Hi, I'd like you to design a test rig for hydraulics labs and valve makers: the digging arm of a 2 t mini excavator on a T-slot bed, with a valve bench, a drip tray and its own power unit. They try valve circuits and path control on it, and a whole machine is too big for a lab. We'd build about five a year, and each must cost us under 70,000 euro in parts and labour. We're a plate and machine shop. Our press brake folds up to 5 mm, 2 m long, and I won't pay over 2,000 euro of tooling for any one piece.

The arm must carry 90 kg in the bucket anywhere it goes, reach 3 m from its foot pivot, turn the bucket through 150 degrees and dig with 9.3 kN at the teeth at its best angle. Average speeds, one joint at a time, are 36 degrees a second for the boom, 37 for the stick and 110 for the bucket. Oil works at 180 bar, with surges to 210, for full shifts. The bay is 4.5 by 2.6 m, including whatever the arm sweeps. Slewing isn't needed now, but labs with more room may add it. The floor can be drilled, and the crane lifts 1,000 kg. There's a 400 V, 32 A socket, a limit of 12.5 kW of motors, and cooling water on G3/4.

Their fixtures fit 18 mm T-slots to DIN 650. Their valves have ISO 4401-05 faces, and they try up to three size 40 cartridges to ISO 7368 at once. Their controller gives ±10 V, reads 1 to 5 V and supplies 24 V at 6 A. It needs each joint's position and both pressures in each cylinder, and someone at the bench should see the line pressures too. On stop or power failure the arm must stay put and not restart by itself. Valves get changed weekly, so the tray must hold 60 L and bear a 150 kg person.

# The design

**What the arm must hold and push**

Three load cases size the arm. The first is the payload at full stretch. Bucket and payload are about 143 kg, taken at the teeth, and the rest of the arm is about 186 kg, taken at 1.5 m: (143 × 3.4 + 186 × 1.5) × 9.81 = 7.5 kN m at the boom's foot. The second is digging: 9.3 kN at teeth 0.708 m from the bucket pin is 6.6 kN m. The third is a 210 bar surge in any cylinder.

**Fitting the bay and the crane**

The arm works in one plane along the bay. Boom, stick and bucket measure 1,815, 1,015 and 708 mm between pins and to the teeth. The stick stops 32° short of straight, which still gives about 3.4 m of reach.

Bench and power unit stand behind the arm's plane. A bench across the pedestal end would add its 0.55 m depth to the 4.04 m already taken, and 4.59 m is too long.

The boom hangs on a swing bracket with a 50 mm kingpin, locked by an M20 bolt through a lever. Welding the boom's lugs to the pedestal would be simpler, but would rule out slewing later. The lever is where a cylinder could act.

A one-piece bed would weigh about 1.27 t. I split it into a welded S235 frame of about 570 kg and a bought cast-iron slotted top of 700 kg, held by seven M16 screws. A bought top also saves a foundry pattern. The bed carries about 18 kN, so friction holds perhaps 5.5 kN against 9.3 kN of digging. Floor anchors take the rest.

**Turning the bucket far enough**

A cylinder acting directly on a 130 mm bucket lever is the simple answer. Over 150° its lever would shrink to 130 × cos 75° = 34 mm at the ends. A linkage of two side links and a bucket link gives 174° and still has 35 mm at full curl. It costs two more pivots to bore and grease, and I accept that.

**Three cylinders from two sets of parts**

At 180 bar a 70 mm bore pushes 69 kN. The boom's lever is 248 mm at best and 140 mm at the stroke's ends, so the least torque is 9.7 kN m against 7.5. A 60 mm bore would give 7.1, short of that bound. The stick takes the same 70/40 bore and rod, so both cylinders share piston, gland, seals and cushion sleeve, which helps the cost. The bucket has 60/35: 51 kN × 0.130 / 0.708 = 9.3 kN at the teeth. A 50 mm bore would reach only 6.5 kN.

The boom's 40 mm rod, taken as a strut over the full 1,104 mm, buckles at about 210 kN, against 81 kN at 210 bar. The barrels are S355 tube with a 6 mm wall, 5 mm at the counterbore: 21 × 72 / (2 × 5) = 151 MPa. Cap and eye are welded on after honing, so that the hone can run through an open bore, and the gland screws in. A sleeve throttles the last 20 mm of the outward stroke.

**An arm cut from plate**

Five a year can't pay for cast booms. Boom and stick are boxes of S355: laser-cut 7.94 mm sides with 6.35 or 4.76 mm plates between them, rolled where they curve. Turned bosses are welded into seats 0.2 mm clear all round, then bored in line, so weld distortion doesn't reach the pins. The bracket's 19 and 25 mm plates are plasma-cut, and their boss seats are milled to hold that same gap.

The nose cheeks, 12.7 mm thick, carry the stick's pivot beyond the end of the boom's sides. They see about 150 MPa there.

Of the pieces we make, only the teeth are cast to shape. Twenty a year in 42CrMo4 can be investment cast from printed patterns, which need no die. Folded pieces are all 4.76 mm and at most 1,800 mm long, inside the brake's limits.

**Pins and bushes**

Eleven 42CrMo4 pins, 35 and 30 mm, are greased through drilled ways. The boom cylinder's long base eye has bronze bushes, and 69 kN over 2 × 41 × 35 mm is 24 MPa. Its narrow rod eye has half the length and 48 MPa, so the narrow eyes get case-hardened 16MnCr5. Pins in the cylinder lugs are held from turning by a welded flag against a bar; the others have a cross bolt through a collar.

**Oil, heat and holding still**

The speeds need 31 L/min, braking aside: the boom's 1.58 L fills in 3.05 s for 111°. That is 31 × 180 / 600 = 9.3 kW, so an 11 kW motor drives the pump. A fixed pump would turn all of that to heat whenever the valves are shut. A pressure-compensated one destrokes. A 1.5 kW loop feeds a 12 kW water cooler.

Three blocks on the bed carry the ISO 4401-05 valves. Two identical C45 manifolds on the bench each have three size 40 cavities. One holds load checks, the other gathers the returns under blank covers. Six dial gauges stand above them.

The valves shut all ports without power. Burst valves guard the boom's lifting port and both ports of the other cylinders. They close at 70 L/min, above the 47 L/min of a normal return. Two self-holding relays drop on stop, low oil, overheating or controller fault, and only a reset button brings them back. The motors then need their own start.

**Knowing where the arm is**

A sensor inside each rod would need a deep bore through the rod, and its head would sit where the base eye is. I put a magnetostrictive sensor beside each barrel, its slider pulled by a link rod from the rod's eye. It is exposed, which a lab allows. Eight pressure sensors read the lines to the six chambers, at the valve blocks, and supply and return. On the junction board, a 250 ohm resistor for each sensor must turn 4 to 20 mA into 1 to 5 V; the model has only the bare board.

**Hoses, assembly and service**

Steel pipes run up the boom's back, and DN10 hoses loop across the joints. Leads follow them with slack. Bed frame and top go down first, then pedestal, bracket, boom, stick and bucket, each pinned with its cylinder. Valve blocks, bench, tray and power unit follow, then hoses and cables. Valves unbolt from above, and three hoses have quick couplings.

**Check against the brief**

- Payload of 90 kg: met. Least torque against need is 9.7 to 7.5 kN m at the boom, 6.3 to 2.8 at the stick, 1.2 to 1.0 at the bucket.
- Reach: met, 3.4 m. Bucket turn: met, 174°.
- Digging, 9.3 kN at the best angle: just missed. That is the figure without losses, and the 5 bar in the return line alone takes it to about 9.2 kN. At full curl it is 2.5 kN. Shorter teeth and a shallower bucket must bring the tips to 0.63 m from the pin: 50 × 0.130 / 0.63 = 10.3 kN, a tenth over for friction, at the cost of 8 cm of reach. Friction may use up that tenth, so the force at the teeth is then to be measured.
- Speeds, as averages for one joint: met inward, at 54, 56 and 169 degrees a second, but missed outward. Full flow gives 36.4, 37.7 and 111 there, and the cushion's braking over the last 20 mm takes all three below the need. A larger pump with a power limiter must make up that time. Joints moving together share the flow.
- Pressure of 180 bar with 210 bar surges: to be proof-tested. While a cushion brakes, it can trap about 300 bar ahead of the piston, where the barrel's wall is 6 mm: 30 × 70 / (2 × 6) = 175 MPa. Fatigue over full shifts isn't shown. It has to be worked out at the barrels' port holes and the welds of caps and nose cheeks, and the metal thickened where it falls short.
- Bay: met without the fence, about 4.04 × 2.3 m. Crane: met, 700 kg is the heaviest lift.
- Supply: met at 400 V, 12.5 kW and 24.5 A running. Whether the socket's fuse bears the 11 kW motor's direct start is to be tested. At 24 V it is to be tested: the three valve amplifiers take 4.5 of the 6 A, and sensors, relays and contactor coil share the rest. Full-shift cooling: to be tested.
- T-slots, valve faces, water ports and ±10 V commands: met. The 1 to 5 V signals wait for the board's resistors. The cylinder pressures include the loss in the hoses, and shut seat valves would cut off five of their six sensors, so all six must move to the cylinders' ports. The controller has to work out the joints' angles from the cylinders' strokes.
- Cartridges: met for three that are piloted inside their covers, each in place of a load check. The manifolds have no ways for outside pilot oil. For others, the standard's pilot ways must be drilled and led out to ports.
- Line pressures at the bench: met for the supply. The return's 5 bar hardly shows on a 250 bar dial. The three return gauges must read to 16 bar.
- Staying put: missed, as spools always leak and let the arm creep. The five ports with burst valves also need seat valves, held open only through the stop relays, which keep the arm up during valve changes too. Their coils need their own 24 V supply. Once shut, they cut the cylinders off from the 210 bar reliefs at the valve blocks, so each needs such a relief on its cylinder's side, led to the return, and the closing surge has to be worked out. Holding and not restarting are then to be tested.
- Tray: 84 L below the gratings, but in two separate bays of 38.5 and 45.5 L. The 60 L is met only if the oil reaches both, and missed for a spill into one. Oil spilled at the valves lands on the bed and in its gutter, which has no drain to the tray. A pipe low through the rail between the bays must join them, and another must drain the gutter into the tray. The 150 kg load is to be tested.
- Slewing later: kingpin and lever provided, no cylinder.
- Tooling limit: to be confirmed for the teeth.
- Cost: not costed. Parts and hours must be priced against the 70,000 euro before release. Plate construction, the bought slotted top and shared cylinder parts serve it.

Weak spots: with the boom low the bucket can strike bed or floor, so the controller must keep it clear. The inward strokes have no cushion, and the bucket's rod can meet its cap at 0.28 m/s. They need one too, unless a sum shows that the caps' welds bear the blow. The tray lies 20 mm beside the bucket's path and the rig has no guard, so nobody may stand there while the arm can move. A fence round arm and tray must see to that, with its gate switch in the stop circuit, and has to be laid out within the bay.

Open points, as the model that follows has none of these changes yet:
- Fence, seat valves, inward stops, the fatigue sums and the costing hold up the release.
- So do the changes to bucket, pump, pressure sensors, junction board, tray, bed gutter, manifolds and gauges, as the brief isn't met without them.

design.py (build123d, millimetres) builds the pieces and their assembly, and ends with product, the parts list, where each made piece names the folder of its shop programs. Its other words: bodies: what moves as one, the first standing still; joins: how the copies of a body hold; joints: a tree, each at 0 in the pose drawn; stops: copies that meet at the end of a range; loops: pins that close a linkage; cables: drawn only; order: each copy with the way it comes from, and how far; show: about six seconds of the product at work; stands: false if it is held, hung or bolted down; mounted: what a wall, door or bench holds; yearly: how many are made in a year; spec: the ratings, loads, sizes and flows of such a product; drives: what moves each axis; tools: tool points with their payload. Part 1 of 5:

FILE: design.py
"""Hydraulic excavator arm test rig: the front end of a 2 t excavator on a T-slot bed, with valve bench, drip tray and power unit."""

from math import acos, asin, atan2, cos, degrees, dist, hypot, radians, sin, sqrt, tan, tau

from build123d import *


# The arm works in the plane y = 0. A link is drawn in a frame of its own: x along it, y across it, z toward the viewer.
# An outline is a row of circles (x, y, r) joined by tangents, anticlockwise; r < 0 is hollow, r = 0 a corner.
# A bent strip is such a row left open, with the metal on its left.

# ---- Stock plate and fits
T3, T5, T6, T8, T10, T13, T16, T19, T25, T38, T51 = 3.04, 4.76, 6.35, 7.94, 9.53, 12.7, 15.88, 19.05, 25.4, 38.1, 50.8
WELD_GAP, TORCH_GAP = 0.2, 1  # a side: round a boss in its laser-cut or milled seat, and beside a plate in a plasma-cut fork
PIN_PLAY = 0.07  # off the pin
BUSH_PRESS, BUSH_CLOSE_IN = 0.08, 0.06  # on the bush, and what its bore loses as it is pressed in
SIDE_PLAY = 0.4  # at each thrust face; the lugs are welded on a dummy pin with a spacer
PRESSURE, PORT_RELIEF = 180, 210  # bar
LEAD_IN = 1
SUNK_HEAD = 26.9  # ISO 10642 M12
G14, G38, G34 = (13.16, 1.337), (16.66, 1.337), (26.44, 1.814)  # ISO 228 pipe threads: diameter, pitch

# ---- Pins and bushes
BIG_PIN, SMALL_PIN = 35, 30
BUSH_WALL, BUSH_FLANGE, BUSH_RIM = 5, 2.5, 5
BUSH_LONG, EYE_BUSH_LONG = {BIG_PIN: 45, SMALL_PIN: 40}, 24.5  # bronze in the long bosses, hardened steel in the narrow eyes
GREASE_GROOVE, GREASE_RING_AT = (3, 1), 13  # wide and deep; the ring's depth under the flange
DUST_SEAL = (3, 3.5)  # radial, axial
SQUEEZE = 0.15  # of a seal's section
PIN_HEAD, UNDERCUT = (5, 6), 1  # radial, axial; on the far side
GREASE_CROSS, GREASE_AT, GREASE_SLANT = 4, 80, 12
NIPPLE, NIPPLE_STUD, NIPPLE_TAP_DEEP = G14, 6.5, 10
COLLAR_D = {BIG_PIN: 60, SMALL_PIN: 50}
COLLAR_LONG = {BIG_PIN: 42, SMALL_PIN: 34}
PLAIN_COLLAR_LONG = {BIG_PIN: 25, SMALL_PIN: 19}
COLLAR_FLAT, COLLAR_FLAT_LONG, CROSS_BOLT_IN, CROSS_HOLE = 2, 17, 9, 8.5
PIN_OUT, FLAG_OUT = 4, 6  # how far a pin stands out of its collar, and of its flag
FLAG, FLAG_TAIL, FLAG_ROUND, FLAG_PIN_EDGE = 54, 34, 8, 1.5
STOP_BAR = (60, 14)
END_WASHER, END_TAP_DEEP = (50, 13, T6), 23
LUG_BOSS_D = 54
SIDE_BOSS = (52, 14, 5)  # across, high, bevel

# ---- Boom
FOOT = (0, 1075)  # x, z of the boom's foot pin
BOOM, BOOM_ANGLE, BOOM_WIDE = 1815, 15, 126
BOOM_ROD_PIN, STICK_BASE_PIN = (876, 245), (1112, 497)
BOOM_SIDE_END = [(1708, -14, 0), (1730, 42, 0), (1708, 91, 0)]  # behind the cheek, cut back clear of the stick's heel
BOOM_SIDE = [(0, 0, 44), (770, 175, -70), (*BOOM_ROD_PIN, 50), (1008, 175, -95), *BOOM_SIDE_END, (1220, 435, -50), (*STICK_BASE_PIN, 52), (848, 196, 300)]
BOOM_KNEE = (892, -17, 500)
FOOT_BOSS_D, FOOT_BOSS_LONG = 66, 140
BOOM_TOP = [(1688, 94, 0), BOOM_KNEE, (0, 0, FOOT_BOSS_D / 2 + T6)]
BOOM_BOTTOM = [(26, -29, 0), (922, 51, -250), (1648, 20, 0)]
BAFFLE_X = 908
NOSE_CHEEK = [(1600, 43, 6), (BOOM, 0, 46), (1642, 108, 8), (1646, 72, -20)]
FOOT_DOUBLER = [(0, 0, 41), (262, 70, 5), (140, 62, -20), (196, 144, 5)]
BOOM_SIDE_BOSSES = [(204, 107), (693, 382), (973, 363), (1420, 196)]
BOOM_FLAG_ANGLES = {BOOM_ROD_PIN: 146, STICK_BASE_PIN: 15}

# ---- Pipes on the boom's back
PIPE, PIPE_WALL, PIPE_BEND, PIPE_ABOVE = 12, 1.5, 24, 19
STICK_PIPE_Z, BUCKET_PIPE_Z = 16, 46
BUCKET_PIPE_START, STICK_PIPE_STARTS, STICK_PIPE_LONG = 200, (265, 330), 600  # along the boom's back; staggered, so that a spanner takes each union
NEAR_PIPE_END = [(1700, 109, BUCKET_PIPE_Z), (1700, 109, 136), (1738, 22, 136), (1795, -8, 136)]
FAR_PIPE_END = [(1692, 112, -BUCKET_PIPE_Z), (1692, 128, -114), (1895, 152, -114)]
PIPE_SEAT_WIDE, PIPE_SEAT_FOOT, PIPE_CAP_HIGH, PIPE_NIP = 118, 102, 11, 0.5
PIPE_SCREW_Z = (STICK_PIPE_Z + BUCKET_PIPE_Z) / 2
PIPE_SEATS_LOW, PIPE_SEAT_HIGH = (400, 690), 50  # from the foot, and from the nose

# ---- Stick
STICK, STICK_ANGLE, STICK_WIDE = 1015, -51, 108
HEEL_PIN, BUCKET_BASE_PIN, LINK_PIN = (-207, 120), (214, 167), (892, 0)
STICK_SIDE = [(0, 0, 50), (STICK, 0, 40), (430, 297, -200), (*BUCKET_BASE_PIN, 40), (*HEEL_PIN, 40)]
STICK_BELLY = [(29, 125, 0), (0, 0, 44), (1008, -32, 0)]
STICK_BACK = [(1009, 32, 0), (18, 131, 0)]
STICK_DISC = [(0, 0, 44), (16, 18, 54)]
PIVOT_BOSS_LONG, NOSE_BOSS_D, NOSE_BOSS_LONG = 120, 56, 110
STICK_SIDE_BOSSES = [(326, 28), (437, 27)]
HEEL_FLAG_ANGLE, BUCKET_FLAG_ANGLE = 57, 0

# ---- Linkage and bucket; the bucket is drawn about its pin, as it hangs
SIDE_LINK, BUCKET_LINK, EAR_PIN = 182, 183, (106, -46)
SIDE_LINK_OUTLINE = [(0, 0, 34), (SIDE_LINK / 2, -100, -98), (SIDE_LINK, 0, 34), (SIDE_LINK / 2, -110, 170)]
BUCKET_LINK_OUTLINE = [(0, 0, 40), (94, -82, -80), (BUCKET_LINK, 0, 36), (85, -100, 165)]
BUCKET_LINK_Z = 35  # inner face of its plates
BUCKET_WIDE = 450
BEAM_AT, BEAM_D, BEAM_WALL = (26, -98), 89, 10
BUCKET_HEEL = (57, -340)
BUCKET_SIDE = [(-300, -566, 0), (*BUCKET_HEEL, 143), (*BEAM_AT, 53), (-282, -516, 14)]
LIP_AT, LIP_ANGLE, LIP_DEEP, LIP_BEVEL, LIP_LAND = (-312, -562), 13, 130, 30, 4.5
SHELL_R = 136
EAR = [(0, 0, 36), (-22, -104, 0), (124, -195, 0), (*EAR_PIN, 36)]  # its toe runs out on the front of the beam
WEAR_STRIP, WEAR_STRIP_Z = (210, 50), 130  # under the floor
TEETH, TOOTH_PITCH, TOOTH_WIDE, TOOTH_TIP_WIDE, TOOTH_TIP = 4, 128, 52, 42, (-84, -9)
TOOTH_STRAP, TOOTH_STRAP_THICK, TOOTH_BOLTS, TOOTH_RELIEF = 112, 16, (48, 88), 1.5  # under the lip

# ---- Cylinders, drawn along z from the base pin, with the ports toward +y
BOOM_BASE_PIN = (190, -160)  # from the foot pin
BARREL_WALL, WELD_ROOT, WELD_BEVEL = 6, 1, 3  # cap and barrel meet in a V through the wall, backed by the spigot
EYE_R, EYE_NECK, BASE_EYE_FOOT = 33, 36, 44
BOOM_EYE_D, BOOM_EYE_FLAT = 72, (30, 84)  # the cap's seat: from the pin, long
CAP_THICK, CAP_SPIGOT = 16, 4
ROD_PILOT, ROD_BEVEL, ROD_SOFT = (12, 5), 9, 40  # the eye is welded on in this bevel, and the rod stays soft beside it
ROD_UNDER = 0.08  # ground off the rod; its chrome brings it to f7
PISTON_LONG, PISTON_PLAY, RING_WIDE, RING_THICK, PISTON_SEAL = 38, 0.5, 9.7, 1.55, (5.5, 4.15)
# At the end of the outward stroke a sleeve enters the gland's nose, and the oil leaves through the gap round it.
CUSHION_LONG, CUSHION_STEP, CUSHION_PLAY, CUSHION_TAPER = 20, 5, 0.12, (0.8, 5)  # step, play and taper on diameters
CUSHION_HOLE, CUSHION_HOLE_AT = 6, 23
GLAND_NOSE, GLAND_WAIST, GLAND_LAND, GLAND_THREAD, GLAND_FLANGE, GLAND_PITCH = 8, 19, 14, 20, 12, 1.5
GLAND_LAND_AT = GLAND_NOSE + GLAND_WAIST
GLAND_LONG = GLAND_LAND_AT + GLAND_LAND + GLAND_THREAD + GLAND_FLANGE
COUNTERBORE, GLAND_STEP, WAIST_STEP, GLAND_PLAY, ROD_PLAY = 2, 5, 10, 0.1, 0.3  # on diameters
HEAD_PORT_AT, SEAL_RAMP = 19, 4  # the port opens into the counterbore, where no seal touches it on its way in
THICK_O_RING, THIN_O_RING = (3.5, 2.8, 4.6), (2.5, 2, 3.15)  # cord, groove depth, groove width
GUIDES_AT, U_CUP_AT, U_CUP = (30, 42), 54, (5, 8)
WIPER_AT, WIPER, WIPER_HIGH, WIPER_MOUTH = 66, (4, 5), 7, 5  # ISO 6195 A: the lip stands free in a mouth 5 over the rod
SPANNER_HOLE = (6, 7)
BLOCK_WIDE, BLOCK_TOP, BLOCK_PORT_X, BLOCK_PORT_Y, BLOCK_WAY, BLOCK_WAY_X = 62, 88, 15, 61, 12, 6
BASE_BLOCK_AT, BASE_WAY_AT, HEAD_WAY_AT, TUBE_SOCKET = 60, 28, 26, 10
PORT_DEEP, SPOT_FACE = 13, (28, 0.5)
PORT_BOSS, PORT_BOSS_AT, PORT_TURNS, BOOM_SENSOR_TURN = (26, 20, 13.8, 4), 68, (40, -100), -145
POST_TOP, POSTS_AT = 52, (150, 440)
# bore, rod, stroke, closed length, pin to cap, tail behind the piston's nut, pin, sensor's start and length
CYLINDERS = {"Boom": dict(bore=70, rod=40, stroke=410, closed=694, neck=BOOM_EYE_FLAT[0], tail=2, pin=BIG_PIN, sensor=(30, 570)),
             "Stick": dict(bore=70, rod=40, stroke=392, closed=656, neck=EYE_NECK, tail=21, pin=BIG_PIN, sensor=(-110, 710)),
             "Bucket": dict(bore=60, rod=35, stroke=285, closed=552, neck=EYE_NECK, tail=16, pin=SMALL_PIN, sensor=(-100, 595))}
# By the rod's size: the land for sleeve and piston, the nut's thread and its relief, the nut across flats and high
PISTON_SEATS = {40: dict(land=28, thread=(27, 2), relief=(24, 4), nut=(41, 27)), 35: dict(land=23, thread=(22, 1.5), relief=(19.7, 3), nut=(32, 22))}
SENSOR, SENSOR_HEAD, SENSOR_FOOT, SENSOR_SCREW_X = (36, 28), 100, (16, 4), 25
SLIDER_LONG, SLIDER_START, LINK_ROD, LINK_ROD_ABOVE, LINK_ROD_THREAD = 40, {"Boom": 135, "Stick": 81, "Bucket": 80}, 6, 52, 30
SENSOR_ARM, SENSOR_ARM_WIDE, FORK = [(-20, EYE_R, 0), (-8, 80, -12), (-4, 120, 12), (8, 152, 0)], 20, 6.6
BOOM_ARM_AT = -34

# ---- Swing bracket and pedestal
KING_X, KINGPIN, KING_POST_D, KING_POST_Z = -165, 50, 100, (690, 930)
CHEEK_BACK, CHEEK_TOE = -85, 60
JAW_HALF, JAW_R, TOP_JAW_Z = 120, 70, 1000
LOCK_AT, LOCK_POST_D = (-215, -195), 50
KING_BUSH_LONG, KING_WASHER, KING_SLEEVE_D, JAW_BOSS_D = 50, (70, 17, T8), 80, 76
PEDESTAL_X, PEDESTAL_HALF, PEDESTAL_TOP_Z, PEDESTAL_TAIL, SHELF_Z = (-300, 16), 144, 790, -600, 705
PEDESTAL_NOTCH = (-95, 100)
PEDESTAL_FOOT_X, PEDESTAL_FOOT_HALF, PEDESTAL_BOLTS = (-345, 26), 215, [(x, y) for x in (-270, -70) for y in (-180, 180)]
TOOLING = {"top": [(-455, -105), (-130, 110)], "jaw": [(55, -70), (55, 70)], "cheek": [(0, -130), (0, -400)]}  # they hold each plate while its seat is milled
STOP_BUTTON_AT, STOP_BUTTON_FIX = (-455, -105), (40, 54)
HOSE_GUIDE_AT, HOSE_GUIDE, HOSE_GUIDE_BAR = (-460, 110), (70, 250, 25), 12  # a loop of bar on the far side: wide, long, bend

# ---- Bed
BED_AT, BED, BED_HIGH = (430, 315), (1800, 1300), 350
SKIRT_HIGH, RIM, SKIRT_BEND = 190, 40, 6
LIFT_HOLE, LIFT_HOLES_AT, LIFT_HOLE_Z = (90, 32), (620, 430), 230
PLINTH_IN, RIB_X = 60, (-400, 0, 400)
TABLE, TABLE_POCKET = (1600, 1100, 80), (150, 170, 55)  # one casting, cored out between its slots but for the pedestal's corner
SLOT_PITCH, SLOTS, SLOT, SLOT_T = (200, 220), (8, 5), (18, 18), (30, 12)  # DIN 650, 18 mm
TABLE_FIX, TABLE_COUNTERBORE = (1510, 990), (26, 18)
PEDESTAL_SCREWS_AT = (-440, -150)  # with the corner screw, four screws lie under the pedestal's foot
COUPLING, COUPLINGS = (260, 30), {"stick P": (-58, 830, 6), "stick T": (1162, 252, -111), "bucket T": (1150, -60, -156)}  # long, across flats; x, y, heading
ANCHOR, BED_ANCHORS = 18, [(-870, -450), (-870, 450), (-450, 620), (450, 620)]

# ---- Valve blocks
VALVE_BLOCK, VALVE_Y, VALVE_BOLTS, VALVE_WAY = (120, 200, 120), 15, (46, 54), 9
VALVE_PORTS = {"P": (-16.7, 0), "A": (-1.6, -10.3), "B": (-1.6, 10.3), "T": (9.5, -23.8)}
GALLERIES = {"P": (-19, 32), "A": (-1.6, 65), "B": (-1.6, 99), "T": (15, 32)}  # x, z on the end face
GALLERY = 12
TAPPINGS = {"A": 35, "B": 65}  # y of the pressure sensors
BLOCK_BOLTS = [(42, -85), (42, 85)]
VALVE_BLOCKS = {"Boom": (88, -130, 0), "Stick": (288, -130, 0), "Bucket": (470, 137, -90)}

# ---- Bench, manifolds and gauge panel
BENCH_X, BENCH_Y, BENCH_HIGH, APRON, BENCH_LIP = (-400, 1350), (995, 1545), 665, 280, 50
BOX_TUBE, LEG_IN, BENCH_FOOT, LOW_RAIL_Z = (60, 4), 12, 120, 150
MANIFOLD, MANIFOLD_X, MANIFOLD_Y = (520, 145, 200), (-100, 920), 1110
STATION_PITCH, COVER, COVER_BOLTS = 175, (125, 90), 85
CAVITY, GALLERY_Z, OUTLET_Z, DOWN_WAY, MANIFOLD_BOLTS = ((75, 87), (55, 105)), 143, 70, 20, (350, 100)
CAVITY_RAMP, COVER_PIN_AT, COVER_PIN_HOLE = (15, 3), (42.5, 23), (6, 10)  # ISO 7368: degrees and depth of each lead-in, and the locating pin
FILTER_AT, FILTER_HEAD, FILTER_BOWL, FILTER_FIX = (-260, 1450), (100, 100, 70), (80, 170), (70, 70)
PANEL_X, PANEL_Y, PANEL_Z, PANEL_DEEP, POST_IN = (-190, 1345), 1366, (1230, 1525), 80, 40
GAUGES, GAUGE_X, GAUGE_PITCH, GAUGE_Z, GAUGE, GAUGE_FLANGE, GAUGE_SCREWS = 6, -15, 230, 1390, 100, 132, 116
JUNCTION_AT, JUNCTION, JUNCTION_WALL, JUNCTION_FIX = (410, 1330), (320, 200, 90), 3, (290, 130)
ENTRY_PITCH, ENTRY_Z, UPPER_ENTRY_Z = 29, 24, 48  # the box's cable glands
STARTER_AT, STARTER, STARTER_FIX = (930, 1440), (250, 150, 110), (200, 166)
CONNECTOR_AT, CONNECTOR, CONNECTOR_FIX = (100, 1450), (57, 120, 56), (45, 132)
EARTH_AT = {"bench": (690, 1510), "stand": (1580, 1110), "tank": (1902, 1585)}
CABLE_SLOT, CABLE_SLOT_Y = (280, 44), 1150
FUSE_PEG, BOARD_PROPS = (43.8, 37, 2.7), [(66, 37), (-90, 20)]
BOARD, BOARD_FIX, BOARD_Z, PLUG_PITCH = (280, 120, 1.6), (268, 108), 14, 16.5
RESET_AT, RESET_THREAD, RESET_BLOCK, RESET_SOCKET_AT = (-40, 4), (22, 1), (30, 40, 32), (88, 4)  # in the lid, and on the board

# ---- Drip tray and power unit
TRAY_X, TRAY_Y, TRAY_RAIL, TRAY_BAYS = 1335, (245, 995), (70, 120, 4), (770, 910)
GRATING_HIGH, GRATING_MESH, LEDGE = 30, (34, 100), (30, 3)
TANK_X, TANK_Y, TANK_Z, TANK_FLANGE, TANK_BEND = (1885, 2860), (1110, 1660), (100, 520), 40, 6
LID_PORTS = {"drain": (-400, -170), "loop suction": (-400, 40), "return": (400, 190), "oil switch": (180, 190), "breather": (400, -190)}
SUCTION_AT, SUCTION_HOLE, SUCTION_FIX, TANK_BAFFLE_X = (163, -233), 66, (60, 64), 260
CLEANING_Z, CLEANING_HOLE, CLEANING_COVER, CLEANING_FIX, GASKET = 280, 180, 240, 212, 2
PUMP_SET_AT = (-50, -20)  # on the lid, behind the stick
MOTORS = {"Main": dict(high=160, feet=(254, 210), nose=108, hole=14.5, foot=20, body=315, long=500, bell=(250, 130), bolts=(215, 12), pump=(130, 170),
                       lead=(16, -1)),  # IEC 160M, face FT215
          "Loop": dict(high=90, feet=(140, 125), nose=56, hole=10, foot=11, body=190, long=283, bell=(140, 80), bolts=(115, 8), pump=(80, 80), lead=(10, 1))}  # IEC 90L, face FT115
STAND_X, STAND_Y, STAND_HIGH, LOOP_PUMP_AT = (1500, 1830), (1060, 1760), 240, (1700, 1350)
COOLER_AT, COOLER, COOLER_FIX = (1640, 1660), (220, 130, 620), (190, 160)


# ================================================================ Geometry that follows from the sizes

def tangent(a, b):
    """The line from circle a to circle b: its two ends and its heading."""
    heading = atan2(b[1] - a[1], b[0] - a[0]) - asin((b[2] - a[2]) / dist(a[:2], b[:2]))
    return *[on_circle(c, heading) for c in (a, b)], heading


def on_circle(circle, heading):
    return circle[0] + circle[2] * sin(heading), circle[1] - circle[2] * cos(heading)


def turn_at(circle, before, after):
    return (after - before) % tau if circle[2] > 0 else -((before - after) % tau)


def run_edges(circles, closed):
    lines = [tangent(a, b) for a, b in zip(circles, circles[1:] + circles[:closed])]
    found = [Edge.make_line(p, q) for p, q, _ in lines]
    for circle, (_, p, before), (q, _, after) in zip(circles[1:] + circles[:1], lines, lines[1:] + lines[:closed]):
        if dist(p, q) > 1e-6:
            found.append(Edge.make_three_point_arc(p, on_circle(circle, before + turn_at(circle, before, after) / 2), q))
    return found


def facing_up(wire):
    face = Face(wire)
    return face if face.normal_at().Z > 0 else -face


def outline(circles):
    return facing_up(Wire(run_edges(circles, True)))


def strip(circles, thick):
    inner = [(x, y, r - thick) for x, y, r in circles]
    ends = [Edge.make_line(*(tangent(*row[pair])[end] for row in (circles, inner))) for pair, end in ((slice(2), 0), (slice(-2, None), 1))]
    return facing_up(Wire(run_edges(circles, False) + run_edges(inner, False) + ends))


def turned_by(point, angle, about=(0, 0)):
    a = radians(angle)
    return about[0] + point[0] * cos(a) - point[1] * sin(a), about[1] + point[0] * sin(a) + point[1] * cos(a)


def bearing(a, b):
    return degrees(atan2(b[1] - a[1], b[0] - a[0]))


def rod_pin(bucket_turn):
    """Where side links and bucket link meet, in the stick's frame."""
    ear = turned_by(EAR_PIN, bucket_turn - STICK_ANGLE, (STICK, 0))
    span = dist(LINK_PIN, ear)
    return turned_by((SIDE_LINK, 0), bearing(LINK_PIN, ear) + degrees(acos((SIDE_LINK ** 2 + span ** 2 - BUCKET_LINK ** 2) / (2 * SIDE_LINK * span))), LINK_PIN)


BUCKET_SHELL = [(*turned_by((LIP_DEEP, 0), LIP_ANGLE, LIP_AT), 0), (*BUCKET_HEEL, SHELL_R), (*BEAM_AT, BEAM_D / 2 + T5)]
NOSE = turned_by((BOOM, 0), BOOM_ANGLE, FOOT)
WRIST = turned_by((STICK, 0), STICK_ANGLE, NOSE)
KNUCKLE = turned_by(rod_pin(0), STICK_ANGLE, NOSE)
ENDS = {"Boom": lambda a: (turned_by(BOOM_BASE_PIN, 0, FOOT), turned_by(BOOM_ROD_PIN, BOOM_ANGLE + a, FOOT)),
        "Stick": lambda a: (turned_by(STICK_BASE_PIN, BOOM_ANGLE, FOOT), turned_by(HEEL_PIN, STICK_ANGLE + a, NOSE)),
        "Bucket": lambda a: (turned_by(BUCKET_BASE_PIN, STICK_ANGLE, NOSE), turned_by(rod_pin(a), STICK_ANGLE, NOSE))}
SWEEP = {"Boom": (-60, 70), "Stick": (-105, 35), "Bucket": (-90, 115)}


def angle_for(name, length):
    """The joint's angle at which its cylinder has this length."""
    low, high = SWEEP[name]
    rising = dist(*ENDS[name](high)) > dist(*ENDS[name](low))
    for _ in range(30):
        middle = (low + high) / 2
        low, high = (middle, high) if (dist(*ENDS[name](middle)) < length) == rising else (low, middle)
    return round(low, 2)


for _name, _c in CYLINDERS.items():
    _c.update(PISTON_SEATS[_c["rod"]])
    _c["outer"] = _c["bore"] + 2 * BARREL_WALL
    _c["barrel_at"] = _c["neck"] + CAP_THICK
    _c["tip"] = _c["barrel_at"] + CAP_SPIGOT  # the rod's tail stops on the cap
    _c["piston_at"] = _c["tip"] + _c["tail"] + _c["nut"][1] + 2
    _c["gland_at"] = _c["piston_at"] + PISTON_LONG + _c["stroke"]
    _c["barrel_long"] = _c["gland_at"] + GLAND_LONG - GLAND_FLANGE - _c["barrel_at"]
    _c["head_block_at"] = _c["gland_at"] + HEAD_PORT_AT - HEAD_WAY_AT
    _c["rod_long"] = _c["closed"] - EYE_NECK + ROD_PILOT[1] - _c["tip"]
    _c["out"] = dist(*ENDS[_name](0)) - _c["closed"]
    _c["feet"] = [z + T38 / 2 for z in (POSTS_AT if _name == "Boom" else (BASE_BLOCK_AT, _c["head_block_at"]))]
    _c["stand"] = POST_TOP if _name == "Boom" else BLOCK_TOP
    _c["arm_at"] = _c["closed"] + (BOOM_ARM_AT if _name == "Boom" else SENSOR_ARM[-1][0] - T5)
    _c["link_rod"] = round(_c["arm_at"] - SLIDER_START[_name] - SLIDER_LONG + 30)

EYE_FACE = T51 / 2 + BUSH_FLANGE + SIDE_PLAY  # inner faces of the lugs beside a cylinder's eye
LINK_FACE = NOSE_BOSS_LONG / 2 + BUSH_FLANGE + SIDE_PLAY  # of side links and ears
CHEEK_FACE = FOOT_BOSS_LONG / 2 + BUSH_FLANGE + SIDE_PLAY  # of the bracket's cheeks
BOOM_INSIDE, STICK_INSIDE, BUCKET_INSIDE = BOOM_WIDE - 2 * T8, STICK_WIDE - 2 * T8, BUCKET_WIDE - 2 * T6
LOW_JAW_Z = KING_POST_Z[0] - BUSH_FLANGE - SIDE_PLAY - T25
LEVER_JAW_Z = KING_POST_Z[1] + BUSH_FLANGE
KINGPIN_LONG = round(TOP_JAW_Z + T25 - LOW_JAW_Z, 1) + 0.4
DECK_Z = BED_HIGH - TABLE[2] - T16
PLINTH = (BED[0] - 2 * PLINTH_IN, BED[1] - 2 * PLINTH_IN, DECK_Z - T13)
SLOTS_X, SLOTS_Y = ([(k - (count - 1) / 2) * pitch for k in range(count)] for count, pitch in zip(SLOTS, SLOT_PITCH))
STATIONS = (-STATION_PITCH, 0, STATION_PITCH)
TOOTH_Z = [(k - (TEETH - 1) / 2) * TOOTH_PITCH for k in range(TEETH)]
BENCH = (BENCH_X[1] - BENCH_X[0], BENCH_Y[1] - BENCH_Y[0])
TANK = (TANK_X[1] - TANK_X[0], TANK_Y[1] - TANK_Y[0], TANK_Z[1] - TANK_Z[0])
TRAY = (sum(TRAY_BAYS) + 3 * TRAY_RAIL[0], TRAY_Y[1] - TRAY_Y[0])


def crown(circle, lift):
    """The height of a bent plate's face at the boom's baffle."""
    return circle[1] + sqrt((abs(circle[2]) + lift) ** 2 - (BAFFLE_X - circle[0]) ** 2)


BAFFLE = [(BAFFLE_X, crown(BOOM_BOTTOM[1], T6)), (BAFFLE_X, crown(BOOM_KNEE, -T6))]
NOSE_PLATE = [on_circle((*BOOM_TOP[0][:2], -T6), tangent(*BOOM_TOP[:2])[2]), BOOM_BOTTOM[-1][:2]]  # it closes the box against the ends of both plates


def grid(across, along):
    return [(x * across / 2, y * along / 2) for x in (-1, 1) for y in (-1, 1)]


BOARD_POSTS = grid(*BOARD_FIX) + BOARD_PROPS
TABLE_SCREWS = grid(*TABLE_FIX) + [PEDESTAL_SCREWS_AT, (PEDESTAL_SCREWS_AT[0], -TABLE_FIX[1] / 2), (-TABLE_FIX[0] / 2, PEDESTAL_SCREWS_AT[1])]


def back_point(along, above=PIPE_ABOVE, from_nose=False):
    """A point over the boom's top plate, measured from one of its ends, and the plate's slope there."""
    p, q, _ = tangent(*BOOM_TOP[:2]) if from_nose else tangent(*BOOM_TOP[1:])
    slope = bearing(q, p)
    return turned_by((-along if from_nose else along, above), slope, p if from_nose else q), slope


def bucket_pipe_route(end):
    """Corners (x, y, z, bend radius) of a pipe to the bucket cylinder."""
    (start, rise), (_, fall) = back_point(BUCKET_PIPE_START), back_point(0, from_nose=True)
    radius = BOOM_KNEE[2] + PIPE_ABOVE
    knee = turned_by((0, radius / cos(radians(rise - fall) / 2)), (rise + fall) / 2, BOOM_KNEE[:2])
    leave = (end[0][0], knee[1] + (end[0][0] - knee[0]) * sin(radians(fall)) / cos(radians(fall)))
    return [(*start, end[0][2], 0), (*knee, end[0][2], radius), (*leave, end[0][2], PIPE_BEND), *[(*p, PIPE_BEND) for p in end[1:]]]


def gland_grooves(c):
    """Diameter, start and width of the grooves for both guide rings, U-cup and wiper."""
    return [*[(c["rod"] + 2 * RING_THICK, z, RING_WIDE) for z in GUIDES_AT], (c["rod"] + 2 * U_CUP[0], U_CUP_AT, U_CUP[1]),
            (c["rod"] + 2 * WIPER[0], WIPER_AT, WIPER[1])]


def gland_outer_grooves(c):
    """The O-ring that shuts the cushion off from the port, the oil's way round the waist, the outer O-ring and the thread's relief."""
    return [(c["bore"] - 2 * THIN_O_RING[1], (GLAND_NOSE - THIN_O_RING[2]) / 2, THIN_O_RING[2]), (c["bore"] - WAIST_STEP, GLAND_NOSE, GLAND_WAIST),
            (c["bore"] + COUNTERBORE - 2 * THICK_O_RING[1], GLAND_LAND_AT + (GLAND_LAND - THICK_O_RING[2]) / 2, THICK_O_RING[2]),
            (c["bore"] + GLAND_STEP - 2.3, GLAND_LONG - GLAND_FLANGE - 4, 4)]


def piston_grooves(c):
    ring, seal = c["bore"] - 2 * RING_THICK, c["bore"] - 2 * PISTON_SEAL[0]
    return [(ring, 3, RING_WIDE), (seal, (PISTON_LONG - PISTON_SEAL[1]) / 2, PISTON_SEAL[1]), (ring, PISTON_LONG - 3 - RING_WIDE, RING_WIDE)]


def piston_inner_groove(c):
    return c["land"] + 2 * THIN_O_RING[1], (PISTON_LONG - THIN_O_RING[2]) / 2, THIN_O_RING[2]


# Half sections of turned pieces: (diameter, z) from the bottom up.
def plain(d, long, edge=LEAD_IN):
    return [(d - 2 * edge, 0), (d, edge), (d, long - edge), (d - 2 * edge, long)]


def bore_of(d, long, edge=LEAD_IN):
    return [(d + 2 * edge, 0), (d, edge), (d, long - edge), (d + 2 * edge, long)]


def bush_section(pin, long):
    seat, flange = pin + 2 * BUSH_WALL + BUSH_PRESS, pin + 2 * (BUSH_WALL + BUSH_RIM)
    outside = [(seat - 1, -long), (seat, 1.5 - long), (seat, 0), (flange, 0), (flange, BUSH_FLANGE - 0.5), (flange - 1, BUSH_FLANGE)]
    recess, floor = pin + 2 * DUST_SEAL[0], BUSH_FLANGE - DUST_SEAL[1]
    bore = pin + BUSH_CLOSE_IN
    return outside, [(bore + 1, -long), (bore, 0.5 - long), (bore, floor - 0.5), (bore + 1, floor), (recess, floor), (recess, BUSH_FLANGE)]


def grease_ring(pin):
    return pin + 2 * GREASE_GROOVE[1], -GREASE_RING_AT - GREASE_GROOVE[0] / 2, GREASE_GROOVE[0]


def headed_pin_long(pin, face):
    return round(2 * face + COLLAR_LONG[pin] + PLAIN_COLLAR_LONG[pin] + PIN_OUT, 1)


def cross_hole_at(pin, face):
    return 2 * face + PLAIN_COLLAR_LONG[pin] + COLLAR_LONG[pin] - CROSS_BOLT_IN


def headed_pin_section(pin, face):
    d, head, long = pin - PIN_PLAY, pin + 2 * PIN_HEAD[0], headed_pin_long(pin, face)
    return [(head - 2, -PIN_HEAD[1]), (head, 1 - PIN_HEAD[1]), (head, 0), (d, 0), (d, long - 2), (d - 3, long)]


def flag_pin_long(wide):
    return round(wide + SIDE_PLAY + T8 + FLAG_OUT, 1)


def cap_section(c):
    spigot = c["bore"] - 2 * GLAND_PLAY
    return [(c["outer"] - 2, 0), (c["outer"], 1), (c["outer"], CAP_THICK - WELD_BEVEL), (c["bore"] + 2 * WELD_ROOT, CAP_THICK), (spigot, CAP_THICK),
            (spigot, CAP_THICK + CAP_SPIGOT - 1), (spigot - 2, CAP_THICK + CAP_SPIGOT)]


def barrel_section(c):
    return [(c["bore"] + 2 * WELD_ROOT, 0), (c["outer"], WELD_BEVEL), *plain(c["outer"], c["barrel_long"])[2:]]


def barrel_mouth(c):
    """The inside of the barrel's open end: a ramp for the piston's seal, the counterbore, a ramp for the gland's O-ring, and the thread."""
    thread, wider, end, ramp = c["bore"] + GLAND_STEP, c["bore"] + COUNTERBORE, c["barrel_long"], c["gland_at"] + GLAND_NOSE - c["barrel_at"]
    _, start, wide = barrel_relief(c)
    return [(c["bore"], ramp), (wider, ramp + SEAL_RAMP), (wider, start - 2.5), (wider + 1.4, start), (thread, start + wide), (thread, end - 0.5), (thread + 1, end)]


def barrel_relief(c):
    return c["bore"] + GLAND_STEP + 0.5, c["barrel_long"] - GLAND_THREAD - 1.5, 4


def piston_sections(c):
    return plain(c["bore"] - PISTON_PLAY, PISTON_LONG, 0.5), bore_of(c["land"], PISTON_LONG)


def cushion_sections(c):
    d, (less, taper) = c["rod"] + CUSHION_STEP - CUSHION_PLAY, CUSHION_TAPER
    return [(d - 1, 0), (d, 0.5), (d, CUSHION_LONG - taper), (d - less, CUSHION_LONG)], bore_of(c["land"], CUSHION_LONG, 0.5)


def boss_sections(name):
    outer, bore, long = BOSSES[name]
    return plain(outer, long, 0.5), bore_of(bore, long)


def gland_sections(c):
    nose, land, thread = c["bore"] - GLAND_PLAY, c["bore"] + COUNTERBORE - GLAND_PLAY, c["bore"] + GLAND_STEP
    a, b, f = GLAND_LAND_AT, GLAND_LAND_AT + GLAND_LAND, GLAND_LONG - GLAND_FLANGE
    cushion, bore, mouth = c["rod"] + CUSHION_STEP, c["rod"] + ROD_PLAY, c["rod"] + WIPER_MOUTH
    return ([(nose - 1, 0), (nose, 0.5), (nose, a), (land, a + 1), (land, b), (thread, b + 2), (thread, f), (c["outer"], f), (c["outer"], GLAND_LONG - 3),
             (c["outer"] - 6, GLAND_LONG)],
            [(cushion + 2, 0), (cushion, 1), (cushion, a), (bore + 1, a), (bore, a + 0.5), (bore, WIPER_AT), (mouth, WIPER_AT), (mouth, GLAND_LONG - 0.5),
             (mouth + 1, GLAND_LONG)])


def rod_section(c):
    """The piston bears on the cushion sleeve, and the sleeve on the shoulder."""
    rod, thread, land, pilot = c["rod"] - ROD_UNDER, c["thread"][0], c["land"] - 0.05, ROD_PILOT[0] - 0.1
    nut, shoulder, neck = c["tail"], c["piston_at"] + PISTON_LONG + CUSHION_LONG - c["tip"], c["rod_long"] - ROD_PILOT[1]
    seat = c["piston_at"] - c["tip"] + 1
    tail = [(thread - 7, 0), (thread - 5, 1), (thread - 5, nut)] if nut > 2 else []
    return [*tail, (thread - 3, nut if tail else 0), (thread, (nut if tail else 0) + 1.5), (thread, seat), (land, seat + 1), (land, shoulder),
            (rod - 2, shoulder), (rod, shoulder + SEAL_RAMP),
            (rod, neck - ROD_BEVEL), (rod - 2 * ROD_BEVEL, neck), (pilot, neck), (pilot, c["rod_long"] - 1), (pilot - 2, c["rod_long"])]


def rod_relief(c):
    return c["relief"][0], c["piston_at"] - c["tip"] + 1 - c["relief"][1], c["relief"][1]


PORT_BOSS_SECTION = [(PORT_BOSS[2] - 1, -PORT_BOSS[3]), (PORT_BOSS[2], 0.5 - PORT_BOSS[3]), (PORT_BOSS[2], 0), (PORT_BOSS[0], 0),
                     (PORT_BOSS[0], PORT_BOSS[1] - 1), (PORT_BOSS[0] - 2, PORT_BOSS[1])]
SIDE_BOSS_SECTION = [(SIDE_BOSS[0], 0), (SIDE_BOSS[0], SIDE_BOSS[1] - SIDE_BOSS[2]), (SIDE_BOSS[0] - 3 * SIDE_BOSS[2], SIDE_BOSS[1])]
# outside diameter, bore, length
BOSSES = {"Foot boss": (FOOT_BOSS_D, BIG_PIN + 2 * BUSH_WALL, FOOT_BOSS_LONG), "Pivot boss": (FOOT_BOSS_D, BIG_PIN + 2 * BUSH_WALL, PIVOT_BOSS_LONG),
          "Nose boss": (NOSE_BOSS_D, SMALL_PIN + 2 * BUSH_WALL, NOSE_BOSS_LONG),
          "Knuckle boss": (NOSE_BOSS_D, SMALL_PIN + 2 * BUSH_WALL, NOSE_BOSS_LONG / 2 - EYE_FACE),
          "Boom lug boss": (LUG_BOSS_D, BIG_PIN, BOOM_WIDE / 2 - EYE_FACE), "Heel boss": (LUG_BOSS_D, BIG_PIN, STICK_WIDE / 2 - EYE_FACE),
          "Stick lug boss": (LUG_BOSS_D, SMALL_PIN, STICK_WIDE / 2 - EYE_FACE),
          "Main collar": (COLLAR_D[BIG_PIN], BIG_PIN, COLLAR_LONG[BIG_PIN]), "Plain main collar": (COLLAR_D[BIG_PIN], BIG_PIN, PLAIN_COLLAR_LONG[BIG_PIN]),
          "Link collar": (COLLAR_D[SMALL_PIN], SMALL_PIN, COLLAR_LONG[SMALL_PIN]),
          "Plain link collar": (COLLAR_D[SMALL_PIN], SMALL_PIN, PLAIN_COLLAR_LONG[SMALL_PIN]),
          "Boom cylinder eye": (BOOM_EYE_D, BIG_PIN + 2 * BUSH_WALL, FOOT_BOSS_LONG),
          "King post": (KING_POST_D, KINGPIN + 2 * BUSH_WALL, KING_POST_Z[1] - KING_POST_Z[0]), "Jaw boss": (JAW_BOSS_D, KINGPIN, T25),
          "Kingpin sleeve": (KING_SLEEVE_D, KINGPIN + 2, TOP_JAW_Z - LEVER_JAW_Z - T25)}
LOCK_POST_LONG = LEVER_JAW_Z - PEDESTAL_TOP_Z - T19
_outside, _inside = bush_section(KINGPIN, KING_BUSH_LONG)
KING_BUSH_SECTION = _outside, [*_inside[:2], (_inside[1][0], BUSH_FLANGE - 0.5), (_inside[0][0], BUSH_FLANGE)]

# Sections of bent sheet, extruded along z.
_R = SKIRT_BEND + T5
SKIRT = [(RIM, 0, 0), (_R, -_R, _R), (0, -SKIRT_HIGH, 0)]
BENCH_TOP = [(BENCH[1], -BENCH_LIP, 0), (BENCH[1] - _R, -_R, _R), (_R, -_R, _R), (0, -APRON, 0)]
PANEL_HIGH = PANEL_Z[1] - PANEL_Z[0]
GAUGE_PANEL = [(PANEL_DEEP, PANEL_HIGH, 0), (_R, PANEL_HIGH - _R, _R), (0, 0, 0)]
TANK_SHELL = [(-TANK[1] / 2 - TANK_FLANGE, TANK[2] - T5, 0), (-TANK[1] / 2 - TANK_BEND, TANK[2] - _R, -TANK_BEND), (_R - TANK[1] / 2, _R, _R),
              (TANK[1] / 2 - _R, _R, _R), (TANK[1] / 2 + TANK_BEND, TANK[2] - _R, -TANK_BEND), (TANK[1] / 2 + TANK_FLANGE, TANK[2] - T5, 0)]
STAND_WIDE = STAND_X[1] - STAND_X[0]
PUMP_STAND = [(STAND_WIDE, 0, 0), (STAND_WIDE - _R, STAND_HIGH - _R, _R), (_R, STAND_HIGH - _R, _R), (0, 0, 0)]
LEG_LONG, POST_LONG = BENCH_HIGH - T5 - T8, PANEL_Z[1] - 2 * _R - BENCH_HIGH
BENCH_RAIL_LONG, END_RAIL_LONG = (size - 2 * (LEG_IN + BOX_TUBE[0]) for size in BENCH)
TOP_RAIL_Y = MANIFOLD_Y + 2 * BOX_TUBE[0]
BEARER_LONG = round(BENCH_Y[1] - 2 * _R - TOP_RAIL_Y - BOX_TUBE[0] / 2)
TRAY_RAIL_LONG, CROSS_RAIL_LONG = TRAY[0] - 2 * T3, TRAY[1] - 2 * TRAY_RAIL[0]
LEDGE_LONG = {name: bay - 20 for name, bay in zip(("Short", "Long"), TRAY_BAYS)}


# ================================================================ Features that many pieces share

UP = (Align.CENTER, Align.CENTER, Align.MIN)
DOWN = (Align.CENTER, Align.CENTER, Align.MAX)
X, Y, Z, DOWN_Z = (1, 0, 0), (0, 1, 0), (0, 0, 1), (0, 0, -1)
PITCH = {3: 0.5, 4: 0.7, 5: 0.8, 6: 1, 8: 1.25, 10: 1.5, 12: 1.75, 16: 2, 20: 2.5}
CLEAR = {4: 4.5, 5: 5.5, 6: 6.6, 8: 9, 12: 13.5, 16: 18, 20: 22}
TAP_DRILL = {G14[0]: 11.8, G38[0]: 15.5, G34[0]: 24.5, 4: 3.3, 5: 4.2, 6: 5, 8: 6.8, 12: 10.2, 16: 14, 20: 17.5}
POINT = 0.3  # height of a drill's point, in diameters


def hole(at, along, d, depth, **more):
    """A drilled hole. Also: thread (diameter, pitch) with deep; flat for a flat bottom; ream; countersink."""
    return dict(at=tuple(at), along=tuple(along), d=d, depth=depth, **more)


def tapped(at, along, thread, deep, depth=None):
    d, pitch = thread if isinstance(thread, tuple) else (thread, PITCH[thread])
    return hole(at, along, TAP_DRILL[d], depth or deep + 2.5 * pitch, thread=(d, pitch), deep=deep)


def tapped_through(at, along, thread, thick):
    pitch = thread[1] if isinstance(thread, tuple) else PITCH[thread]
    return tapped(at, along, thread, thick + 2.5 * pitch)


def drillings(holes):
    """What these holes take away."""
    cuts = []
    for h in holes:
        r, depth = h.get("ream", h["d"]) / 2, h["depth"]
        side = [(r, -1), (r, depth)]
        if "thread" in h:
            side = [(h["thread"][0] / 2, -1), (h["thread"][0] / 2, h["deep"]), (r, h["deep"]), (r, depth)]
        if "countersink" in h:
            side = [(h["countersink"] / 2 + 1, -1), (r, h["countersink"] / 2 - r), (r, depth)]
        corners = [(0, -1), *side, (0, depth + (0 if h.get("flat") else 2 * POINT * r))]
        cut = Solid.revolve(Face(Wire.make_polygon([(x, 0, z) for x, z in corners])), 360, Axis.Z)
        cuts.append(cut.moved(Plane(h["at"], z_dir=h["along"]).location))
    return cuts


def plate(shape, thick, cut=(), holes=()):
    """A plate of this outline, with cut holes (x, y, diameter) and drilled ones."""
    with BuildPart() as part:
        with BuildSketch():
            add(shape)
            for x, y, d in cut:
                with Locations((x, y)):
                    Circle(d / 2, mode=Mode.SUBTRACT)
        extrude(amount=thick)
        if holes:
            add(drillings(holes), mode=Mode.SUBTRACT)
    return part.part


def rectangle(x0, y0, x1, y1, r=0):
    return outline([(x0 + r, y0 + r, r), (x1 - r, y0 + r, r), (x1 - r, y1 - r, r), (x0 + r, y1 - r, r)])


def centred(long, wide, r=0):
    return rectangle(-long / 2, -wide / 2, long / 2, wide / 2, r)


def seat(at, boss):
    return *at, BOSSES[boss][0] + 2 * WELD_GAP


def bent(section, thick, wide, cuts=()):
    with BuildPart() as part:
        extrude(strip(section, thick), amount=wide / 2, both=True)
        if cuts:
            add(list(cuts), mode=Mode.SUBTRACT)
    return part.part


def turned(outside, inside=None, grooves=(), inner_grooves=(), holes=(), undercuts=()):
    """A round piece from its half section, with grooves (diameter, start, width), holes and round undercuts (diameter, z)."""
    inside = inside or [(0, outside[0][1]), (0, outside[-1][1])]
    with BuildPart() as part:
        with BuildSketch(Plane.XZ):
            Polygon(*[(d / 2, z) for d, z in outside + inside[::-1]], align=None)
            for rows, way in ((grooves, Align.MIN), (inner_grooves, Align.MAX)):
                for d, z, wide in rows:
                    with Locations((d / 2, z)):
                        Rectangle(12, wide, align=(way, Align.MIN), mode=Mode.SUBTRACT)
            for d, z in undercuts:
                with Locations((d / 2, z)):
                    Circle(UNDERCUT, mode=Mode.SUBTRACT)
        revolve(axis=Axis.Z)
        if holes:
            add(drillings(holes), mode=Mode.SUBTRACT)
    return part.part


def ring(outer, bore, long):
    return turned([(outer, 0), (outer, long)], [(bore, 0), (bore, long)])


def boss(name):
    return turned(*boss_sections(name))


def box_tube(wide, high, wall, long):
    with BuildPart() as part:
        with BuildSketch():
            RectangleRounded(wide, high, 2 * wall)
            RectangleRounded(wide - 2 * wall, high - 2 * wall, wall, mode=Mode.SUBTRACT)
        extrude(amount=long)
    return part.part


def rounded_path(route):
    """Straights and arcs through corners (x, y, z, bend radius)."""
    points, found = [Vector(p[:3]) for p in route], []
    last = points[0]
    for before, corner, after, (*_, radius) in zip(points, points[1:], points[2:], route[1:]):
        u, v = (corner - before).normalized(), (after - corner).normalized()
        half = radians(u.get_angle(v)) / 2
        start, end = corner - u * (radius * sin(half) / cos(half)), corner + v * (radius * sin(half) / cos(half))
        found += [Edge.make_line(last, start), Edge.make_tangent_arc(start, u, end)]
        last = end
    return Wire(found + [Edge.make_line(last, points[-1])])


def pipe(route, d=PIPE, wall=PIPE_WALL):
    """Bent tube, or bar if it has no wall."""
    path = rounded_path(route)
    with BuildPart() as part:
        with BuildSketch(Plane(path @ 0, z_dir=path % 0)):
            Circle(d / 2)
            if wall:
                Circle(d / 2 - wall, mode=Mode.SUBTRACT)
        sweep(path=path)
    return part.part


# ================================================================ Bed

DECK_HOLES = [tapped_through((*at, T16), DOWN_Z, 16, T16) for at in TABLE_SCREWS]


def make_bed_sole():
    window = centred(BED[0] - 4 * PLINTH_IN, BED[1] - 4 * PLINTH_IN, 40)
    return plate(centred(*BED, 10) - window, T13, [(x, y, ANCHOR) for x, y in BED_ANCHORS])


def make_plinth_wall():
    return plate(centred(PLINTH[0], PLINTH[2]), T10)


def make_plinth_rib():
    return plate(centred(PLINTH[1] - 2 * T10, PLINTH[2]), T10)


def make_bed_deck():
    return plate(centred(BED[0] - 2 * T5, BED[1] - 2 * T5), T16, holes=DECK_HOLES)


def skirt(long, holes_at):
    with BuildPart() as part:
        extrude(strip(SKIRT, T5), amount=long / 2, both=True)
        with BuildSketch(Plane.YZ):  # lifting holes
            with Locations(*[(LIFT_HOLE_Z - BED_HIGH, s * holes_at) for s in (-1, 1)]):
                SlotOverall(*LIFT_HOLE, rotation=90)
        extrude(amount=T5, mode=Mode.SUBTRACT)
    return part.part


def make_long_skirt():
    return skirt(BED[0], LIFT_HOLES_AT[0])


def make_short_skirt():
    with BuildPart() as part:
        add(skirt(BED[1] - 2 * T5, LIFT_HOLES_AT[1]))
        with Locations((0, 0, BED[1] / 2), (0, 0, -BED[1] / 2)):  # room for the long skirts' rims
            Box(3 * RIM, 2 * (SKIRT_BEND + T5 + 1), 2 * RIM + 1, mode=Mode.SUBTRACT)
    return part.part

def make_slotted_table():
    pads = [(x + SLOT_PITCH[0] / 2, y + SLOT_PITCH[1] / 2) for x in SLOTS_X[:-1] for y in SLOTS_Y[:-1]]
    with BuildPart() as table:
        Box(*TABLE, align=DOWN)
        for plane, places in ((Plane.XZ, SLOTS_X), (Plane.YZ, SLOTS_Y)):
            with BuildSketch(plane):
                with Locations(*[(p, -SLOT[1]) for p in places]):
                    Rectangle(*SLOT, align=(Align.CENTER, Align.MIN))
                    Rectangle(*SLOT_T, align=(Align.CENTER, Align.MAX))
            extrude(amount=TABLE[0], both=True, mode=Mode.SUBTRACT)
        with BuildSketch(Plane.XY.offset(-TABLE[2])):
            with Locations(*[(x, y) for x, y in pads if x > SLOTS_X[2] or y > 0]):
                RectangleRounded(*TABLE_POCKET[:2], 20)
        extrude(amount=TABLE_POCKET[2], mode=Mode.SUBTRACT)
        with Locations(*TABLE_SCREWS):
            CounterBoreHole(CLEAR[16] / 2, TABLE_COUNTERBORE[0] / 2, TABLE_COUNTERBORE[1])
    return table.part


# ================================================================ Pedestal and swing bracket

STOP_BUTTON_HOLES = [tapped((STOP_BUTTON_AT[0] + x, STOP_BUTTON_AT[1] + y, T19), (0, 0, -1), 4, 9) for x, y in grid(*STOP_BUTTON_FIX)[::3]]
PEDESTAL_FOOT_HOLES = [hole((x, y, T19), DOWN_Z, CLEAR[16], T19 + 1) for x, y in PEDESTAL_BOLTS]
LOCK_HOLE = hole((LOCK_AT[0] - KING_X, LOCK_AT[1], T25), DOWN_Z, CLEAR[20], T25 + 1)
LOCK_POST_HOLE = tapped((0, 0, LOCK_POST_LONG), (0, 0, -1), 20, 34)
KINGPIN_HOLES = [tapped((0, 0, z), (0, 0, way), 16, 28) for z, way in ((0, 1), (KINGPIN_LONG, -1))]
TOP_SEATS, JAW_SEATS, CHEEK_SEATS = [seat((KING_X, 0), "King post")], [seat((0, 0), "Jaw boss")], [seat(at, "Main collar") for at in ((0, 0), BOOM_BASE_PIN)]


def tooling_holes(name, thick):
    return [hole((*at, thick), DOWN_Z, CLEAR[6], thick + 1) for at in TOOLING[name]]


def make_pedestal_foot():
    return plate(rectangle(PEDESTAL_FOOT_X[0], -PEDESTAL_FOOT_HALF, PEDESTAL_FOOT_X[1], PEDESTAL_FOOT_HALF, 15), T19, holes=PEDESTAL_FOOT_HOLES)


def make_pedestal_side():
    return plate(rectangle(PEDESTAL_X[0], BED_HIGH + T19, PEDESTAL_X[1], PEDESTAL_TOP_Z), T16)


def make_pedestal_shelf():
    half = PEDESTAL_HALF - T16
    return plate(rectangle(PEDESTAL_X[0] + 15, -half, PEDESTAL_NOTCH[0], half), T16, [seat((KING_X, 0), "King post")])


def make_pedestal_top():
    half, front, (notch, inner) = PEDESTAL_HALF + 12, PEDESTAL_X[1], PEDESTAL_NOTCH
    shape = outline([(PEDESTAL_TAIL + 20, 20 - half, 20), (LOCK_AT[0] - 90, -half - 40, -40), (*LOCK_AT, 42), (LOCK_AT[0] + 90, -half - 40, -40),
                     (front, -half, 0), (front, -inner, 0), (notch + 8, 8 - inner, -8),
                     (notch + 8, inner - 8, -8), (front, inner, 0), (front, half, 0), (PEDESTAL_TAIL + 20, half - 20, 20)])
    return plate(shape, T19, TOP_SEATS, STOP_BUTTON_HOLES + tooling_holes("top", T19))


HOSE_GUIDE_ROUTE = [(s * HOSE_GUIDE[0] / 2, y, 0, HOSE_GUIDE[2]) for s, y in ((-1, 0), (-1, HOSE_GUIDE[1]), (1, HOSE_GUIDE[1]), (1, 0))]


def make_hose_guide():
    return pipe(HOSE_GUIDE_ROUTE, HOSE_GUIDE_BAR, None)


def make_king_post():
    return boss("King post")


def make_lock_post():
    return turned(plain(LOCK_POST_D, LOCK_POST_LONG), holes=[LOCK_POST_HOLE])


def make_king_bush():
    return turned(*KING_BUSH_SECTION)


def make_kingpin():
    return turned(plain(KINGPIN - PIN_PLAY, KINGPIN_LONG, 2), holes=KINGPIN_HOLES)


def make_kingpin_washer():
    return ring(*KING_WASHER)


def make_kingpin_sleeve():
    return boss("Kingpin sleeve")


def make_bracket_cheek():
    low, high = LOW_JAW_Z - FOOT[1], TOP_JAW_Z + T25 - FOOT[1]
    shape = outline([(CHEEK_BACK, low, 0), (CHEEK_TOE + 10, low, 0), (CHEEK_TOE + 80, -275, -65), (*BOOM_BASE_PIN, 46), (0, 0, 48), (CHEEK_BACK, high + 8, 0)])
    return plate(shape, T19, CHEEK_SEATS, tooling_holes("cheek", T19))


def make_bracket_web():
    return plate(rectangle(-CHEEK_FACE, LOW_JAW_Z, CHEEK_FACE, TOP_JAW_Z + T25), T13)


def jaw(lever):
    """A fork that takes both cheeks, round the kingpin at the origin."""
    root, toe, inner = CHEEK_BACK - KING_X, CHEEK_TOE - KING_X, CHEEK_FACE + T19 + TORCH_GAP
    arm = [(LOCK_AT[0] - KING_X, LOCK_AT[1], 36), (50, -JAW_HALF - 50, -50)] if lever else [(root, 40 - JAW_HALF, 40)]
    shape = outline([(0, 0, JAW_R), *arm, (toe - 10, 10 - JAW_HALF, 10), (toe, -inner, 0), (root, -inner, 0), (root, inner, 0), (toe, inner, 0),
                     (toe - 10, JAW_HALF - 10, 10), (root, JAW_HALF - 40, 40)])
    return plate(shape, T25, JAW_SEATS, tooling_holes("jaw", T25) + [LOCK_HOLE] * lever)


def make_jaw_boss():
    return boss("Jaw boss")


def make_bracket_jaw():
    return jaw(False)


def make_lever_jaw():
    return jaw(True)


# ================================================================ Pins, bushes and their seats

def collar_cross_hole(name):
    outer, _, long = BOSSES[name]
    return hole((outer / 2 - COLLAR_FLAT, 0, long - CROSS_BOLT_IN), (-1, 0, 0), CROSS_HOLE, outer)


def collar(name):
    outer, _, long = BOSSES[name]
    with BuildPart() as part:
        add(boss(name))
        with Locations((outer / 2, 0, long), (-outer / 2, 0, long)):  # seats for the cross bolt and its nut
            Box(2 * COLLAR_FLAT, outer, COLLAR_FLAT_LONG, align=DOWN, mode=Mode.SUBTRACT)
        add(drillings([collar_cross_hole(name)]), mode=Mode.SUBTRACT)
    return part.part


def make_main_collar():
    return collar("Main collar")


def make_link_collar():
    return collar("Link collar")


def make_plain_main_collar():
    return boss("Plain main collar")


def make_plain_link_collar():
    return boss("Plain link collar")


def grease_ways(pin, end, way, outlets, side):
    """A way in from the nipple; each outlet runs from a z on this side of the pin to a z on its axis. The side is the one that bending strains least."""
    holes = [tapped((0, 0, end), (0, 0, way), NIPPLE, NIPPLE_TAP_DEEP, round(max(abs(inner - end) for _, inner in outlets)) + 3)]
    for outer, inner in outlets:
        mouth = Vector(side) * pin / 2 + Vector(0, 0, outer)
        run = Vector(0, 0, inner) - mouth
        holes.append(hole(mouth - run.normalized(), run.normalized(), GREASE_CROSS, round(run.length) + 1))
    return holes


def headed_pin_holes(pin, face):
    """A main pin fills the room between its two bushes. A link pin feeds each bush's ring groove, and has no outlet at mid-span, where it bends most."""
    middle, ring_at = face + PLAIN_COLLAR_LONG[pin], face - SIDE_PLAY - BUSH_FLANGE - GREASE_RING_AT
    outlets = [(GREASE_AT, GREASE_AT)] if pin == BIG_PIN else [(middle - ring_at, middle - ring_at), (middle + ring_at, middle + ring_at - GREASE_SLANT)]
    return grease_ways(pin, -PIN_HEAD[1], 1, outlets, X) + [hole((pin / 2, 0, cross_hole_at(pin, face)), (-1, 0, 0), CROSS_HOLE, pin + 1)]


def flag_pin_holes(pin, wide):
    return grease_ways(pin, flag_pin_long(wide), -1, [(wide / 2 + SIDE_PLAY,) * 2], Y) + [tapped((0, 0, 0), (0, 0, 1), 12, END_TAP_DEEP)]


HEADED_PINS = {"Foot pin": (BIG_PIN, CHEEK_FACE), "Nose pin": (BIG_PIN, BOOM_WIDE / 2), "Link pin": (SMALL_PIN, LINK_FACE), "Ear pin": (SMALL_PIN, LINK_FACE)}
FLAG_PINS = {"Boom lug pin": (BIG_PIN, BOOM_WIDE), "Heel pin": (BIG_PIN, STICK_WIDE), "Stick lug pin": (SMALL_PIN, STICK_WIDE)}


def headed_pin(name):
    pin, face = HEADED_PINS[name]
    return turned(headed_pin_section(pin, face), holes=headed_pin_holes(pin, face), undercuts=[(pin - PIN_PLAY, UNDERCUT)])


def flag_pin(name):
    pin, wide = FLAG_PINS[name]
    return turned(plain(pin - PIN_PLAY, flag_pin_long(wide), FLAG_PIN_EDGE), holes=flag_pin_holes(pin, wide))


def make_foot_pin():
    return headed_pin("Foot pin")


def make_nose_pin():
    return headed_pin("Nose pin")


def make_link_pin():
    return headed_pin("Link pin")


def make_boom_lug_pin():
    return flag_pin("Boom lug pin")


def make_heel_pin():
    return flag_pin("Heel pin")


def make_stick_lug_pin():
    return flag_pin("Stick lug pin")


def flag(pin):
    return plate(rectangle(-FLAG / 2, -FLAG_TAIL, FLAG / 2, FLAG / 2, FLAG_ROUND), T8, [(0, 0, pin - PIN_PLAY + 2 * WELD_GAP)])


def make_large_flag():
    return flag(BIG_PIN)


def make_small_flag():
    return flag(SMALL_PIN)


def make_stop_bar():
    return plate(centred(*STOP_BAR, 2), T13)


def make_pin_washer():
    return ring(*END_WASHER)


def bush(pin, long, hardened=False):
    """Two grooves along the bore bring the grease to a ring groove, and on to the dust seal."""
    with BuildPart() as part:
        outside, inside = bush_section(pin, long)
        add(turned(outside, inside, inner_grooves=[grease_ring(pin)], undercuts=[(outside[1][0], -UNDERCUT)] * hardened))
        Box(GREASE_GROOVE[0], grease_ring(pin)[0], 2 * long, mode=Mode.SUBTRACT)
    return part.part


def make_large_bush():
    return bush(BIG_PIN, BUSH_LONG[BIG_PIN])
